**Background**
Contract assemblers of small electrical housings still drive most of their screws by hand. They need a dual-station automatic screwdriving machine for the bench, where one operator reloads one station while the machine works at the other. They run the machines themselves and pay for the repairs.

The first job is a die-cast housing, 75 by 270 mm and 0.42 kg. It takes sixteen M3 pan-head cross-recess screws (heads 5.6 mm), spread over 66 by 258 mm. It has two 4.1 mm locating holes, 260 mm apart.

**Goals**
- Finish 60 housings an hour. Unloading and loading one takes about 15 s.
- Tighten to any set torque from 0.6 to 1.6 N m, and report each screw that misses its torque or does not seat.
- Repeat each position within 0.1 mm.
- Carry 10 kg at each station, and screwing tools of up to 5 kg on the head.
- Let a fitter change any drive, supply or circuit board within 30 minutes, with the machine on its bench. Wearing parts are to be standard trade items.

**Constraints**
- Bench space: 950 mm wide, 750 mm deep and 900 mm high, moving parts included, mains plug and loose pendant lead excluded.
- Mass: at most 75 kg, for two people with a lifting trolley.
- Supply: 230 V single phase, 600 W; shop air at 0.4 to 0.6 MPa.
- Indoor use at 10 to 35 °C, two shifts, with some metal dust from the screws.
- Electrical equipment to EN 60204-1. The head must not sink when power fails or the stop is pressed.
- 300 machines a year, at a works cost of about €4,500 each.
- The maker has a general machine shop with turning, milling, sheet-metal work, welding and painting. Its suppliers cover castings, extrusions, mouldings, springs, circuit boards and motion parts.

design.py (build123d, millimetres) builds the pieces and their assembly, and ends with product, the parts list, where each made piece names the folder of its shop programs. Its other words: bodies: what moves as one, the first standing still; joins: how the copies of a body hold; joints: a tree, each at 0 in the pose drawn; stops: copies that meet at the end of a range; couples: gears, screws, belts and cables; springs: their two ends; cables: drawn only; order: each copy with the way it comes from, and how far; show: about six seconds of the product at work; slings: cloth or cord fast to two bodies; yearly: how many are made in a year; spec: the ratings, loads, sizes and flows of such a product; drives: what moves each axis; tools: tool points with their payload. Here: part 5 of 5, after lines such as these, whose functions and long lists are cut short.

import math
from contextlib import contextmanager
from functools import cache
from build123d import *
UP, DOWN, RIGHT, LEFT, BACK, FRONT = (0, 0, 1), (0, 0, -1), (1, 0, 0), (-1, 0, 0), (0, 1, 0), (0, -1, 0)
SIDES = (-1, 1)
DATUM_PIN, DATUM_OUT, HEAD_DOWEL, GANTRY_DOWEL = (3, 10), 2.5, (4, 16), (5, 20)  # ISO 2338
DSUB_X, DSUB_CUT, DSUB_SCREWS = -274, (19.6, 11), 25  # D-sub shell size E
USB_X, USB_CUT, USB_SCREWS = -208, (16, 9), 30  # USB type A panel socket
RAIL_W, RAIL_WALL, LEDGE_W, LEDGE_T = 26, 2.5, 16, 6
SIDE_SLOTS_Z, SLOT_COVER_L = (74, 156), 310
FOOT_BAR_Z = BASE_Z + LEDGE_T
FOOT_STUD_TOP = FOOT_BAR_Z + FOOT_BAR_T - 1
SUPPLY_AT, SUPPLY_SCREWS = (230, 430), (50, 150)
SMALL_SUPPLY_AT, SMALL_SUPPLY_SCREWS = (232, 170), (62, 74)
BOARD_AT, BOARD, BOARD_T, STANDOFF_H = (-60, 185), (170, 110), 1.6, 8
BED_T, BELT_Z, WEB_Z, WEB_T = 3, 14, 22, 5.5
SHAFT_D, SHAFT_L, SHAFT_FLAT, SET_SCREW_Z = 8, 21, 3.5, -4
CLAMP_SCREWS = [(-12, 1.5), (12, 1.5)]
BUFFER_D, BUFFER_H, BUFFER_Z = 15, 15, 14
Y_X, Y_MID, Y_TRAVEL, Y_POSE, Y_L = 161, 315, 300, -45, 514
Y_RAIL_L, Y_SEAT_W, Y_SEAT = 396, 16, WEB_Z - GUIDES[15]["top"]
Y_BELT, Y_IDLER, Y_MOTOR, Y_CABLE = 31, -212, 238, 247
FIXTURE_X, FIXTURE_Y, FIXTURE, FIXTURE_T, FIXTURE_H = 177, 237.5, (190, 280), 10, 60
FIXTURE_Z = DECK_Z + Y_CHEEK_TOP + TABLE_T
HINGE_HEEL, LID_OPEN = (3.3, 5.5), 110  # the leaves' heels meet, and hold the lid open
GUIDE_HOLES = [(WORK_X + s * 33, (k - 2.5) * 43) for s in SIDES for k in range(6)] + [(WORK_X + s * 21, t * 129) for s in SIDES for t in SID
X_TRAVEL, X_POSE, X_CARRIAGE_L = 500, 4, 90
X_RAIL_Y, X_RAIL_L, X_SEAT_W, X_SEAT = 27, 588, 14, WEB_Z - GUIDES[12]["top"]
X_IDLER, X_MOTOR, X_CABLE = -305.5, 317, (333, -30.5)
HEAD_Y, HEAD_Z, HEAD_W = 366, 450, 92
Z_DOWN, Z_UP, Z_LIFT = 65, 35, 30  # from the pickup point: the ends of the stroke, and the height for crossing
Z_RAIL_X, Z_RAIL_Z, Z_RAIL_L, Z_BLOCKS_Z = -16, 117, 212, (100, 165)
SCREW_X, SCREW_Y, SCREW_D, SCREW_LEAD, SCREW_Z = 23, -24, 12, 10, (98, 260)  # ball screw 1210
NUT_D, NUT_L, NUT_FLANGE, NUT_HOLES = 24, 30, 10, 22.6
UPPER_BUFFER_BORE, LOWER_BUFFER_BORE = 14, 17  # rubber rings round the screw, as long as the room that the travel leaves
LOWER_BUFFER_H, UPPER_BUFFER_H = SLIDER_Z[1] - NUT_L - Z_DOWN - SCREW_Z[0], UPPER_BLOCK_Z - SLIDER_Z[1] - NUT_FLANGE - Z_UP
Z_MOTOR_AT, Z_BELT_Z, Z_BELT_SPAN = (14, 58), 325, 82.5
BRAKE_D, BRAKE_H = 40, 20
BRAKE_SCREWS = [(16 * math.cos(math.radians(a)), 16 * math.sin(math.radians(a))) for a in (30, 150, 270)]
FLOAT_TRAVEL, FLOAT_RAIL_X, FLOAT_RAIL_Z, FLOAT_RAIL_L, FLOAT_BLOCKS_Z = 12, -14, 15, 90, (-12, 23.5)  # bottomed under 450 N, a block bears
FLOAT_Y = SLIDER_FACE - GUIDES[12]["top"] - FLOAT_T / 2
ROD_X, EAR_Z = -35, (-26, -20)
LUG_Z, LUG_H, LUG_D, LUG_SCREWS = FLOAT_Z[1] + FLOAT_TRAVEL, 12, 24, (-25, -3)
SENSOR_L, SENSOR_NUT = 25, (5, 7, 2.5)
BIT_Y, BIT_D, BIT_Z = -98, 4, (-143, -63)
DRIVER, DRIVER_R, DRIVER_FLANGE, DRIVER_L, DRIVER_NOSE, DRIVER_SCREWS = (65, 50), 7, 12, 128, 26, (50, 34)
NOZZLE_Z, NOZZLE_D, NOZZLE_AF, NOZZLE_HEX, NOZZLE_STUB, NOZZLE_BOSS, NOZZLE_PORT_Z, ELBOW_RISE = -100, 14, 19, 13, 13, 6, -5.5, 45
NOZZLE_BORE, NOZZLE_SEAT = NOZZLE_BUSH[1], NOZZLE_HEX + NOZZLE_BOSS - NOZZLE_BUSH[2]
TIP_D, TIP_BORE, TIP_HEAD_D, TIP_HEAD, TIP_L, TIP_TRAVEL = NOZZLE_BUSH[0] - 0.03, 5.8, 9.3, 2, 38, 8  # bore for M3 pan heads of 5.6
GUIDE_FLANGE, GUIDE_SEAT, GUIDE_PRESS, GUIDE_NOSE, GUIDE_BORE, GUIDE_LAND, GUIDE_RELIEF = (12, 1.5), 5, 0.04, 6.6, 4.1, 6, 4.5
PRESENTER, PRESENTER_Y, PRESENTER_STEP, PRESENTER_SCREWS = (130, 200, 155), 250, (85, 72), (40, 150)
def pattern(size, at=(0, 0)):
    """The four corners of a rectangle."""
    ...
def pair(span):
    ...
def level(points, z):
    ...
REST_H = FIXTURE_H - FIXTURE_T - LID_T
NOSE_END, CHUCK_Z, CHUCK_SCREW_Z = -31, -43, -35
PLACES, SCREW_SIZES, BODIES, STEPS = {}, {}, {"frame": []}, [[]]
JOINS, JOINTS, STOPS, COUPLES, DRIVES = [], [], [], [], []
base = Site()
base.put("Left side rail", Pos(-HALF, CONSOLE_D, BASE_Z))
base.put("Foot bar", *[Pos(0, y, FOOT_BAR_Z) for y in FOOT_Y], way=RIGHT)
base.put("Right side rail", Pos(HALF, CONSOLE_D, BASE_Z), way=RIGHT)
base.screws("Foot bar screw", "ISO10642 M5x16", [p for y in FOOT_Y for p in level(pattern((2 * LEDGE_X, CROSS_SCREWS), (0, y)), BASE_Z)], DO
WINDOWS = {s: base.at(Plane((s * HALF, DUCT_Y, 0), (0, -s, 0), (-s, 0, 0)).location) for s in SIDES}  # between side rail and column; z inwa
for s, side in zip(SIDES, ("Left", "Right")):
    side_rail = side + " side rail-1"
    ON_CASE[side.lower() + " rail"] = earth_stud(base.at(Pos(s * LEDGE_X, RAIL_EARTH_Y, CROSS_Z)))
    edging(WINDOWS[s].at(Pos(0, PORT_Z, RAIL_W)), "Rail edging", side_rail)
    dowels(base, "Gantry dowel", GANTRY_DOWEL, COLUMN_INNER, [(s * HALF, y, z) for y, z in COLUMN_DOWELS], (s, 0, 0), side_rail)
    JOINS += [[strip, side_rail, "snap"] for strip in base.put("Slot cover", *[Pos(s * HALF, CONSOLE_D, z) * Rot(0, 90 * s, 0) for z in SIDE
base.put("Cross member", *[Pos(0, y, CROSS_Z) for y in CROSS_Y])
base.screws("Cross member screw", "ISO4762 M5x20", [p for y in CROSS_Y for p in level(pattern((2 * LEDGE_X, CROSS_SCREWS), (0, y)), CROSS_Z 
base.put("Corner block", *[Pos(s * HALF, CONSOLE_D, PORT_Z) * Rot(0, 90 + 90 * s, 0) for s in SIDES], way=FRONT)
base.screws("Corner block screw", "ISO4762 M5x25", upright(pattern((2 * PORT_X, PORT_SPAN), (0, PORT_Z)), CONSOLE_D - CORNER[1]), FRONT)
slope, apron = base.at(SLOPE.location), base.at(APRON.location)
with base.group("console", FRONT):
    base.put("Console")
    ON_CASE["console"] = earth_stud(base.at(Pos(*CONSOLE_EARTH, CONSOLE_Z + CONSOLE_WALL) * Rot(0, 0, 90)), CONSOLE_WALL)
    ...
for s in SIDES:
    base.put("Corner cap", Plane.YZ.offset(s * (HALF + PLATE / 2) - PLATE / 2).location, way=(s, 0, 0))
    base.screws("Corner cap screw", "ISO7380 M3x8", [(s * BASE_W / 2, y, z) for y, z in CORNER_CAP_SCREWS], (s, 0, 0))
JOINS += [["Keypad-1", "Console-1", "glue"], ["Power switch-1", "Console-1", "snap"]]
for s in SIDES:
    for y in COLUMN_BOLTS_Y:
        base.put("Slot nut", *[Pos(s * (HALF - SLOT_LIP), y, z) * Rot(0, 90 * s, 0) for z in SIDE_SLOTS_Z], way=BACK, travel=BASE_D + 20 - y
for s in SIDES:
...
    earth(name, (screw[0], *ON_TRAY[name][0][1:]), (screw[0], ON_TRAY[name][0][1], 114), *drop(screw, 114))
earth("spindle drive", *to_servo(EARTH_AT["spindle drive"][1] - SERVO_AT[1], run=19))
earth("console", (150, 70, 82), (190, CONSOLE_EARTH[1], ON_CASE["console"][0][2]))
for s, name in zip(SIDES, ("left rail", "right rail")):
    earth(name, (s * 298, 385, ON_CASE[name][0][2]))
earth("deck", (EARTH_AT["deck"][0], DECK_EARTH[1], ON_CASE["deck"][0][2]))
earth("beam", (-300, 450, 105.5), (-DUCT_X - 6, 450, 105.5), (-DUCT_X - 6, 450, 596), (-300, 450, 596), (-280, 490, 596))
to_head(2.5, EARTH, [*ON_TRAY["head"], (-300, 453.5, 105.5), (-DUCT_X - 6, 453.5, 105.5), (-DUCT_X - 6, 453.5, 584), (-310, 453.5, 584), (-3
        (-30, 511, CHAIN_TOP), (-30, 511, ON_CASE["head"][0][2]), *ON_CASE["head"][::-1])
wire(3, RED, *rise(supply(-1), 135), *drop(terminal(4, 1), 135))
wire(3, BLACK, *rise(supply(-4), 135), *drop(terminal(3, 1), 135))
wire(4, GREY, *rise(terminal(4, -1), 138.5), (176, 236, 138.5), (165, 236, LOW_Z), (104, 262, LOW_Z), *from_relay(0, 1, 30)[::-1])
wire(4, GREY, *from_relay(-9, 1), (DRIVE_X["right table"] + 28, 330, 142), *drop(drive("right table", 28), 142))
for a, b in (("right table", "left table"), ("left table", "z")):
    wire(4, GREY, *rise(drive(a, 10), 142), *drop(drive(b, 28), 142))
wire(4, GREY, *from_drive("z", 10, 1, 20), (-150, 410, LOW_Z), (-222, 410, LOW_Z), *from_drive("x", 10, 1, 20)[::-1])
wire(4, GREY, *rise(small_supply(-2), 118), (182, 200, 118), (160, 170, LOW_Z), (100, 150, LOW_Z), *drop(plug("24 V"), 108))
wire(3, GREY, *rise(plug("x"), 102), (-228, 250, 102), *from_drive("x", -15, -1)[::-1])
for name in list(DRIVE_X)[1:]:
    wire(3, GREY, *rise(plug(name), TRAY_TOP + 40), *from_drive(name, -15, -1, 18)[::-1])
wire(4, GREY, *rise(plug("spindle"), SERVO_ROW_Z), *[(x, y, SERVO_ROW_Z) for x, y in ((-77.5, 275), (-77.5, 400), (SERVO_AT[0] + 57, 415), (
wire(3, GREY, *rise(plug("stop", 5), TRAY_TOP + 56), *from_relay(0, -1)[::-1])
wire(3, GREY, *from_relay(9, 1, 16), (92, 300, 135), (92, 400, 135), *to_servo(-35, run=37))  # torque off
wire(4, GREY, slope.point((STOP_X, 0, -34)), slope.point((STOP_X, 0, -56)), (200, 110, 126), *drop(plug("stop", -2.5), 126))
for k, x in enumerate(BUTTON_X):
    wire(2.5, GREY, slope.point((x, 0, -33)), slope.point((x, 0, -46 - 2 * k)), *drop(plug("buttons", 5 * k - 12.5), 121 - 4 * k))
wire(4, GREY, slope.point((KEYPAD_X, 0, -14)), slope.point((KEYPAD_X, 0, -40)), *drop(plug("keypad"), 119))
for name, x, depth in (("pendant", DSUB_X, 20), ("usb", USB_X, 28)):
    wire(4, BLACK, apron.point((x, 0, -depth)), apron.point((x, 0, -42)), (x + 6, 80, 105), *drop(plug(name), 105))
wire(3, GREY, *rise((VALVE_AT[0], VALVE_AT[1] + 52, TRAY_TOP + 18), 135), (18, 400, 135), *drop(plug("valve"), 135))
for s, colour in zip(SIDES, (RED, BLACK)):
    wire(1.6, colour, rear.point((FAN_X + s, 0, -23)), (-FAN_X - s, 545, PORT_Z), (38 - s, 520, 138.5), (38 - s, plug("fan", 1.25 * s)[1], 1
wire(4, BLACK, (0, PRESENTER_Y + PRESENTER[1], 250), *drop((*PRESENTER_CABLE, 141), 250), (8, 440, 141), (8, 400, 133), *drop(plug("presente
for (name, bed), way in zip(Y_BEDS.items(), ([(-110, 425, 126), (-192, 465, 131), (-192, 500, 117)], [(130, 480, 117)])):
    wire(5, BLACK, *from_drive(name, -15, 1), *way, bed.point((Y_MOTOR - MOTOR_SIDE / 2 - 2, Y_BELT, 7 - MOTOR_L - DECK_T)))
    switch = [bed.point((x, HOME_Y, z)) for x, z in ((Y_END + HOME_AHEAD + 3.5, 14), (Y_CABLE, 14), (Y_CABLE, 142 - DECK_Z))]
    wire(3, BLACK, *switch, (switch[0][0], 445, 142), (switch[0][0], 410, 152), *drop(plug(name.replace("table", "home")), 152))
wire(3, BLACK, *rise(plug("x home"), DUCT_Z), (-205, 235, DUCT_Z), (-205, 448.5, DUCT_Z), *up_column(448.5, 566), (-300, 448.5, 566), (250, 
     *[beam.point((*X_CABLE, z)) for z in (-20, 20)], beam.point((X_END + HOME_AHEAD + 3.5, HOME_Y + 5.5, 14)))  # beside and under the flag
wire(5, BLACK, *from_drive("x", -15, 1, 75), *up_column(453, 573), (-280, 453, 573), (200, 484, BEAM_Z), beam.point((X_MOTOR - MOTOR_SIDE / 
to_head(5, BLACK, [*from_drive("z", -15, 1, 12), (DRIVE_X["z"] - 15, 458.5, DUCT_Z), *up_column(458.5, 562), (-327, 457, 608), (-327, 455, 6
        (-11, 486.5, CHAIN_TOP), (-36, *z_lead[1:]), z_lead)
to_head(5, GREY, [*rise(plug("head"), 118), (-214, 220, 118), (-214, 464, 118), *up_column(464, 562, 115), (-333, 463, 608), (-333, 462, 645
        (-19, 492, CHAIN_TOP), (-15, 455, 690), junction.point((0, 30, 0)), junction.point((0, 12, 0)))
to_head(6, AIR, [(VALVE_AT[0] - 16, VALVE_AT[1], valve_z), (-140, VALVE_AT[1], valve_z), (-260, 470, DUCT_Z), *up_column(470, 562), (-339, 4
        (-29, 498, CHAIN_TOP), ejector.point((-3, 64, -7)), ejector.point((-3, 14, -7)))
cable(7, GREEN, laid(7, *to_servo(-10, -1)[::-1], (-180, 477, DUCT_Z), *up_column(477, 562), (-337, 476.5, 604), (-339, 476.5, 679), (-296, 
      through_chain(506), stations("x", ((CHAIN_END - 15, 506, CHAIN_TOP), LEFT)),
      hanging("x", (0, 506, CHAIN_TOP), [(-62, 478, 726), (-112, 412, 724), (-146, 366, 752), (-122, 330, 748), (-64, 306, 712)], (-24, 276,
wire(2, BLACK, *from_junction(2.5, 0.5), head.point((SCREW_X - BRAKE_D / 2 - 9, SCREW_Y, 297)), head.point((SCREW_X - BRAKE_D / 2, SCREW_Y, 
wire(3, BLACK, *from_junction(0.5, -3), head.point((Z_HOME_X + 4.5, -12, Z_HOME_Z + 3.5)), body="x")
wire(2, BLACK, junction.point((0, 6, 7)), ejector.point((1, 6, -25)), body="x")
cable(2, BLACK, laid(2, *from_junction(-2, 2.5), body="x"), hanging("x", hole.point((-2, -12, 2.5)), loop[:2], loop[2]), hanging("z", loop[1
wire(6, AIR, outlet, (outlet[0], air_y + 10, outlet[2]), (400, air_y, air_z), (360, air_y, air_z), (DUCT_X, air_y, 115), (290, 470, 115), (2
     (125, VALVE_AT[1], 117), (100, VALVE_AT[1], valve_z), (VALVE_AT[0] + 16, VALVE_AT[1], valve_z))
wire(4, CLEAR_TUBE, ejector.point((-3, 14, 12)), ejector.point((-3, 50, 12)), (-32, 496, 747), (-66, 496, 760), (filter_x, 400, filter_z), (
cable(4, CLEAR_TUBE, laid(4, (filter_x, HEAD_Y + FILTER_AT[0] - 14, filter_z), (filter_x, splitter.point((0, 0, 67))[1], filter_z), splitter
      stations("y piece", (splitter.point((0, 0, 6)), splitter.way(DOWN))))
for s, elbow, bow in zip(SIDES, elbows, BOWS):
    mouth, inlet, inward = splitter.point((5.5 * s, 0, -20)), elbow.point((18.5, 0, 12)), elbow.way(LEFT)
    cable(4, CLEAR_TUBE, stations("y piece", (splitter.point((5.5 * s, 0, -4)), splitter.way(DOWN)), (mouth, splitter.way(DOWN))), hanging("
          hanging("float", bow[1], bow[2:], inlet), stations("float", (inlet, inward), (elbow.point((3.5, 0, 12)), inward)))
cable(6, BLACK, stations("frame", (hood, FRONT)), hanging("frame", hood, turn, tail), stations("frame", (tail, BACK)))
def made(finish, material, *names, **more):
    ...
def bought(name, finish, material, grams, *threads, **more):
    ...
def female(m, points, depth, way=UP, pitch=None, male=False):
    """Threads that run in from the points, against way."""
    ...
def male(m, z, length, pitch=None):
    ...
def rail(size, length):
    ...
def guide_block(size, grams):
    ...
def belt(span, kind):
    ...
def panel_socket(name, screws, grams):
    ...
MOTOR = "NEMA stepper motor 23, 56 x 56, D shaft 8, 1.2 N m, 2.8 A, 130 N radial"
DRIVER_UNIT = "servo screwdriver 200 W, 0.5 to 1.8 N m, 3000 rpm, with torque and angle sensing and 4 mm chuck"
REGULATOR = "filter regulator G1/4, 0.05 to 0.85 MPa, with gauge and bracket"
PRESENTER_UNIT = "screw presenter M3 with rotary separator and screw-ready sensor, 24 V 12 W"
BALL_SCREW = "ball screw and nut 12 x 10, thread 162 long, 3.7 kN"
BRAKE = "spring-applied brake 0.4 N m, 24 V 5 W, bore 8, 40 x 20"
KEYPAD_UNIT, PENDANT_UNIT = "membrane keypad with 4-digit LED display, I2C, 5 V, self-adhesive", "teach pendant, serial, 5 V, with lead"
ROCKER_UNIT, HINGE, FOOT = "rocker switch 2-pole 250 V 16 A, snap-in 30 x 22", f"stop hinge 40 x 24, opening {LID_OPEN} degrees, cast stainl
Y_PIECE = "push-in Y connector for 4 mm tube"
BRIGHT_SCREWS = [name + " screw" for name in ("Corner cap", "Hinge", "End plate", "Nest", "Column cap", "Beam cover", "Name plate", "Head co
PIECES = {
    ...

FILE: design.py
    **made("stainless steel", "stainless steel 303", "Nozzle body", "Nozzle tip"),
    **made("bronze", "phosphor bronze", "Bit guide"),
    **made("stainless steel", "stainless steel 304", "Float spring", "Nozzle spring"),
    **made("green", "FR4", "Controller board"),
    **{name: {"bought": size, **({"finish": "zinc steel"} if name in BRIGHT_SCREWS else {})} for name, size in SCREW_SIZES.items()},
    "Nut M3": {"bought": "ISO4032 M3"},
    "Nut M4": {"bought": "ISO4032 M4"},
    "Float lock nut": {"bought": "ISO4035 M5"},
    **{name: {"bought": "ISO2338 {}x{}".format(*size)} for name, size in (("Datum pin", DATUM_PIN), ("Head dowel", HEAD_DOWEL), ("Gantry dowel", GANTRY_DOWEL))},
    "Work pin": bought("locating pin 4 x 16 with tapered nose, hardened", "ground steel", "tool steel", 1.3),
    "Idler pin": bought("parallel pin ISO 2338, 5 h8 x 24", "ground steel", "steel", 3.7),
    "Idler sleeve": bought("precision spacer sleeve 5.1 x 6.8 x 6", "ground steel", "steel", 0.75),
    "Idler shim": bought("bearing shim 5.1 x 6.8 x 0.5", "ground steel", "steel", 0.06),
    **{f"Toothed washer M{m}": bought(f"toothed lock washer DIN 6798 A, for M{m}", "zinc steel", "spring steel", grams) for m, grams in ((4, 0.14), (5, 0.27))},
    "Nozzle bush": bought("wrapped composite bush 8 x 10 x 10, PTFE-lined, dry-running", "bronze", "steel, bronze and PTFE", 2),
    "Cable gland": {"bought": "GLAND M12"},
    "Slot cover": bought(f"cover strip for slot 8, {SLOT_COVER_L} long", "#b8bcc2 plastic", "PP", 4, flexible=True),
    "Magnet": {"bought": "MAGNET 6x3"},
    **{f"{name} bearing {ring} ring": {"bought": size} for name, size in (("Idler", "BEARING 685"), ("Tail", "BEARING 688")) for ring in ("inner", "outer")},
    **{f"Thrust bearing {ring} ring": bought("angular contact ball bearing 7000, 10 x 26 x 8", "ground steel", "bearing steel", grams) for ring, grams in (("inner", 7), ("outer", 12))},
    "Bearing lock nut": bought("lock nut M10 x 1, 14 across flats", "blackened steel", "steel", 4, female(10, [(0, 0, 5)], 5, pitch=1)),
    "Panel nut": bought("panel nut M16 x 1", "chrome", "brass", 3, female(16, [(0, 0, 3)], 3, pitch=1)),
    "Slot nut": bought("T-slot nut for profile, slot 8, M6, slide-in", "zinc steel", "steel", 11, female(6, [(0, 0, 0)], 6)),
    "Standoff": bought("hexagon standoff M3 x 8, male and female", "brass", "brass", 2, male(3, 0, 5), female(3, [(0, 0, STANDOFF_H)], 6)),
    "Jack post": bought("D-sub jack post M3", "chrome", "brass", 1, male(3, 0, 7), female(3, [(0, 0, 5)], 4)),
    "Buffer": bought(f"polyurethane buffer {BUFFER_D} x {BUFFER_H}, 80 Shore A, stud M4 x 10", "black rubber", "rubber PU", 5, male(4, 0, 10)),
    "Upper buffer": bought(f"rubber ring {NUT_D} x {UPPER_BUFFER_BORE} x {UPPER_BUFFER_H:g}, 70 Shore A", "black rubber", "rubber NBR", 2),
    "Lower buffer": bought(f"rubber ring {NUT_D} x {LOWER_BUFFER_BORE} x {LOWER_BUFFER_H:g}, 70 Shore A", "black rubber", "rubber NBR", 4),
    "Foot pad": bought(FOOT, "black rubber", "rubber NBR", 55),
    "Foot stud": bought(FOOT, "zinc steel", "steel", 52, male(10, FOOT_STUD_TOP, FOOT_STUD_TOP - FOOT_BAR_Z)),
    "Y rail": rail(15, Y_RAIL_L), "X rail": rail(12, X_RAIL_L), "Z rail": rail(15, Z_RAIL_L), "Float rail": rail(12, FLOAT_RAIL_L),
    "Guide block 12": guide_block(12, 34), "Guide block 15": guide_block(15, 59),
    "Stepper motor": bought(MOTOR, "black paint", "laminated steel", 540),
    "Stepper rotor": bought(MOTOR, "ground steel", "steel", 160),
    "Pulley": bought("timing pulley HTD 3M, 20 teeth, 15 mm belt, bore 8", "aluminium", "aluminium", 11, female(4, [(8.5, 0, SET_SCREW_Z)], 5, RIGHT)),
    "Idler wheel": bought("toothed idler pulley HTD 3M, 20 teeth, 15 mm belt, for two bearings 685", "aluminium", "aluminium", 7),
    "Y belt": belt(Y_MOTOR - Y_IDLER, "open"), "X belt": belt(X_MOTOR - X_IDLER, "open"), "Z belt": belt(Z_BELT_SPAN, "endless"),
    "Belt clamp": bought("toothed belt clamp HTD 3M, 15 wide", "aluminium", "aluminium", 29, female(3, level(CLAMP_SCREWS, WEB_Z), 8)),
    "Home switch": bought("slotted photoelectric switch, 5 mm slot, 24 V NPN", "black plastic", "PBT", 4),
    "Ball screw": bought(BALL_SCREW, "ground steel", "bearing steel", 175, male(10, SCREW_Z[1] + 24, 8, 1)),
    "Ball nut": bought(BALL_SCREW, "ground steel", "bearing steel", 145),
    "Brake": bought(BRAKE, "blackened steel", "steel", 135, female(3, level(BRAKE_SCREWS, 0), 6)),
    "Brake hub": bought(BRAKE, "blackened steel", "steel", 27, female(4, [(9, 0, -BRAKE_H / 2)], 5.5, RIGHT)),
    "Drag chain": bought("drag chain 20 x 29 inside, with end brackets", "black plastic", "PA6", 260, flexible=True),
    "Hinge fixed leaf": bought(HINGE, "stainless steel", "stainless steel 304", 15),
    "Hinge lid leaf": bought(HINGE, "stainless steel", "stainless steel 304", 11),
    "Driver flange": bought(DRIVER_UNIT, "black anodised", "aluminium", 85, female(4, level(pattern(DRIVER_SCREWS), 0), 10, DOWN)),
    "Driver body": bought(DRIVER_UNIT, "#0f7fc8 paint", "aluminium, steel and copper", 1250),
    "Driver nose": bought(DRIVER_UNIT, "stainless steel", "steel", 85),
    "Driver cap": bought(DRIVER_UNIT, "black plastic", "PA6", 20),
    "Driver socket": bought(DRIVER_UNIT, "chrome", "zinc", 18),
    "Driver plug": bought(DRIVER_UNIT, "black rubber", "PVC", 14),
    "Driver spindle": bought(DRIVER_UNIT, "ground steel", "steel", 70, female(3, [(7, 0, CHUCK_SCREW_Z)], 5.5, RIGHT)),
    "Bit": bought("screwdriver bit PH1, 4 mm shank with flat, hardened", "ground steel", "tool steel S2", 7),
    "Seating sensor": bought("inductive proximity sensor M5 x 0.5, 1 mm on all metals, 24 V NPN", "stainless steel", "stainless steel", 4, male(5, SENSOR_L, SENSOR_L, 0.5)),
    "Sensor nut": bought("thin nut M5 x 0.5, 7 across flats", "stainless steel", "stainless steel", 0.45, female(5, [(0, 0, SENSOR_NUT[2])], SENSOR_NUT[2], pitch=0.5)),
    "Elbow": bought("push-in elbow M5 for 4 mm tube", "#d8d8d8 plastic", "PBT", 5, male(5, 0, 4)),
    "Y piece": bought(Y_PIECE, "black plastic", "PBT", 5),
    "Y piece collars": bought(Y_PIECE, "#1880d8 plastic", "acetal", 1),
    "Vacuum filter": bought("in-line vacuum filter for 4 mm tube, with clip", "#dfe3e6 plastic", "PC", 16),
    "Ejector": bought("vacuum ejector 0.7 mm nozzle with silencer and vacuum switch, 24 V", "black plastic", "PBT", 45),
    "Solenoid valve": bought("solenoid valve 2/2 for 6 mm tube, 24 V 3 W", "aluminium", "aluminium", 120),
    "Regulator body": bought(REGULATOR, "#c9c7bd paint", "aluminium", 170),
    "Regulator bonnet": bought(REGULATOR, "black plastic", "acetal", 80),
    "Regulator bowl": bought(REGULATOR, "clear", "PC", 14),
    "Regulator element": bought(REGULATOR, "brass", "sintered bronze", 28),
    "Regulator gauge": bought(REGULATOR, "black paint", "steel", 38),
    "Regulator bezel": bought(REGULATOR, "chrome", "steel", 10),
    "Push button": bought("metal push button 16 mm, momentary, 24 V 2 A", "stainless steel", "stainless steel", 14, male(16, 0, 15, 1)),
    "Stop button": bought("emergency stop button 16 mm, latching, 2 NC, 24 V 3 A", "#d81e28 plastic", "PC", 18, male(16, 0, 12, 1)),
    "Power switch": bought(ROCKER_UNIT, "black plastic", "PA6", 11),
    "Power switch rocker": bought(ROCKER_UNIT, "#c01420 plastic", "PC", 2),
    "Keypad": bought(KEYPAD_UNIT, "#dfe2e8 plastic", "PET and FR4", 40),
    "Keypad keys": bought(KEYPAD_UNIT, "#9fb0cc plastic", "PET", 1),
    "Keypad display": bought(KEYPAD_UNIT, "black plastic", "PET", 1),
    "Pendant socket": panel_socket("D-sub panel socket, 9 ways, with lead", DSUB_SCREWS, 10),
    "USB socket": panel_socket("USB type A panel socket with lead", USB_SCREWS, 12),
    "Pendant plug": bought("D-sub plug, 9 ways, with hood and thumb screws", "black plastic", "PVC", 22, female(3, [(x, 0, 0) for x in pair(DSUB_SCREWS)], 3, male=True)),
    "Pendant": bought(PENDANT_UNIT, "#1c1e24 plastic", "ABS", 230),
    "Pendant keys": bought(PENDANT_UNIT, "#6f9fbf plastic", "PET", 6),
    "Mains inlet": bought("IEC 60320 C14 inlet with fuse 4 A, 250 V", "black plastic", "PA6", 18),
    "Fan": bought("fan 60 x 25, 24 V 2 W", "black plastic", "PBT", 55),
    "Power supply": bought("enclosed power supply 230 V to 48 V 7.3 A, 350 W", "aluminium", "aluminium and FR4", 760, female(4, level(pattern(SUPPLY_SCREWS), 0), 6, DOWN)),
    "Small supply": bought("enclosed power supply 230 V to 24 V 2.2 A, 50 W", "aluminium", "aluminium and FR4", 230, female(3, level(pattern(SMALL_SUPPLY_SCREWS), 0), 4, DOWN)),
    "Stepper drive": bought("stepper drive 24 to 80 V, 4.2 A, step and direction", "black paint", "aluminium and FR4", 280),
    "Spindle drive": bought("servo drive for the screwdriver, 230 V 200 W, with safe torque off and Modbus RS-485", "#3c4046 paint", "aluminium and FR4", 700),
    "Stop relay": bought("power relay on base, 2 poles 25 A at 60 V DC, coil 24 V 2 W", "#c8c8c0 plastic", "PA6 and copper", 95),
    "DIN rail": bought("DIN rail 35 x 7.5, 114 long", "zinc steel", "steel", 40),
    "Terminal blocks": bought("row of 12 clip-on terminal blocks 2.5 mm2, 500 V 24 A, with plug-in bridges", "#9a9da0 plastic", "PA6 and copper", 110),
    "Grommet": bought("push-in rubber cable bush for a 12 mm hole, bore 8, 9 long", "black rubber", "rubber EPDM", 1),
    "Small grommet": bought("push-in rubber cable bush for a 6 mm hole, bore 4, 12 long", "black rubber", "rubber EPDM", 1),
    "Air grommet": bought("push-in rubber cable bush for a 20 mm hole, bore 15, 4 long", "black rubber", "rubber EPDM", 1),
    **{f"{name} edging": bought("rubber edging strip 1 thick, cut to length", "black rubber", "rubber EPDM", 1) for name in ("Lower", "Upper", "Beam")},
    "Rail edging": bought(f"rubber lining strip {RAIL_W} x 1, cut to length", "black rubber", "rubber EPDM", 3),
    "Earth tag": bought("ring terminal M4", "tin", "copper", 1),
    "Head junction": bought("sensor junction box, 4 ports, 24 V", "black plastic", "PBT", 8),
    "Presenter": bought(PRESENTER_UNIT, "#1d1e21 paint", "steel", 2850, female(4, level(pattern(PRESENTER_SCREWS, (0, PRESENTER[1] / 2)), 0), 8, DOWN)),
    "Presenter lid": bought(PRESENTER_UNIT, "#2a2c30 plastic", "acrylic", 20),
    "Presenter track": bought(PRESENTER_UNIT, "stainless steel", "stainless steel 304", 130),
    "Work": bought("the customer's work: a die-cast housing with its lid", "#c4c2be paint", "aluminium", 420, prop=True),
}


def fasten(table, s, hole, turns):
    """From the presenter to one guide hole: align, feed while the bit turns clockwise and the float presses, and lift."""
    x, y = GUIDE_HOLES[hole]
    touch = FIXTURE_Z + FIXTURE_T + REST_H - 1 - (HEAD_Z + NOZZLE_Z - NOZZLE_SEAT - TIP_L)
    return [{"move": {"z": Z_LIFT}, "seconds": 0.3},
            {"move": {"x": s * (FIXTURE_X - x) - X_POSE, table: HEAD_Y + BIT_Y - FIXTURE_Y + s * y}, "seconds": 0.6},
            {"move": {"z": touch}, "seconds": 0.4},
            {"move": {"z": touch - 6.5, "float": 3, "nozzle tip": 3.5, "spindle": -360 * turns}, "seconds": 0.5, "steady": True},
            {"move": {"z": Z_LIFT, "float": 0, "nozzle tip": 0}, "seconds": 0.4}]


SHOW = [*fasten("left table", -1, 0, 4), {"move": {"x": -X_POSE, "left table": -100}, "seconds": 0.6}, {"move": {"z": 0}, "seconds": 0.3},
        *fasten("right table", 1, 5, 8), {"move": {"x": -X_POSE, "right table": -100, "left lid": LID_OPEN}, "seconds": 0.8}]

product = {
    "name": "Dual-station screwdriving robot",
    "yearly": 300,
    "pieces": PIECES,
    "bodies": BODIES,
    "joins": JOINS,
    "joints": JOINTS,
    "stops": STOPS,
    "couples": COUPLES,
    "drives": DRIVES,
    "tools": [{"on": "Bit-1", "at": head.point((0, BIT_Y, BIT_Z[0])), "payload_kg": 5},
              *({"on": f"Table-{k + 1}", "at": [s * Y_X, FIXTURE_Y, FIXTURE_Z], "payload_kg": 10} for k, s in enumerate(SIDES))],
    "springs": [{"copy": "Float spring-1", "from": ["float", head.point((ROD_X, FLOAT_Y, EAR_Z[1]))], "to": ["z", head.point((ROD_X, FLOAT_Y, LUG_Z))]},
                {"copy": "Nozzle spring-1", "from": ["nozzle tip", tip.point((0, 0, TIP_HEAD))], "to": ["float", nozzle.point((0, 0, NOZZLE_STUB - GUIDE_SEAT))]}],
    "slings": [["Drag chain-1", "frame", "x"]],  # the chain rolls link by link between the two bodies
    # 230 V 4 A: inlet and fuse, rocker (both poles), terminal blocks; from there the two supplies and the spindle drive.
    # Earth: a stud for each wire on the bare tray, to inlet, both supplies, spindle drive, console, rear panel, both side rails, deck, beam and head.
    # The driver has its earth from its drive, in the hybrid cable; columns and floor have theirs through toothed washers.
    # 48 V 7.3 A: supply, terminal blocks, stop relay, then the four stepper drives (2.8 A a phase; 6 A from the supply with all four at full load).
    # 24 V 2.2 A: small supply, controller board (1.5 A: logic, sensors, brake, valve, fan, presenter, relay coil). 5 V 1 A: the board's converter, for logic, keypad, pendant and USB stick.
    # X, Z and table motors: a stepper drive each, 4 x 0.75 mm2. Driver motor and encoder: spindle drive, green hybrid cable. Step, direction and enable: board.
    # Torque and speed of each screw go from the board to the spindle drive by Modbus, and torque and angle come back. The board is host to a stick in the USB socket.
    # Stop button: one contact drops the relay, which cuts the stepper drives and opens the spindle drive's torque-off input; the other tells the board.
    # Z brake: board output, fed through the stop contact, by the head cable and junction; it closes on a stop and without power.
    # Z home, seating sensor, vacuum switch: board inputs, through the head cable. X and table homes, screw-ready, buttons: board inputs. Valve, fan: board outputs.
    "cables": CABLES,
    "order": STEPS[0],
    "show": SHOW,
    "spec": {"grams": 65000,
             "volts": 230, "watts": 600,
             "flows": [{"of": "air", "bar": 0.8, "in": tip.point((0, 2.5, 1 - TIP_L)), "out": nozzle.point((NOZZLE_AF / 2, 0, NOZZLE_PORT_Z)), "bore": 0.8}]},  # suction, at the most that the ejector gives
}
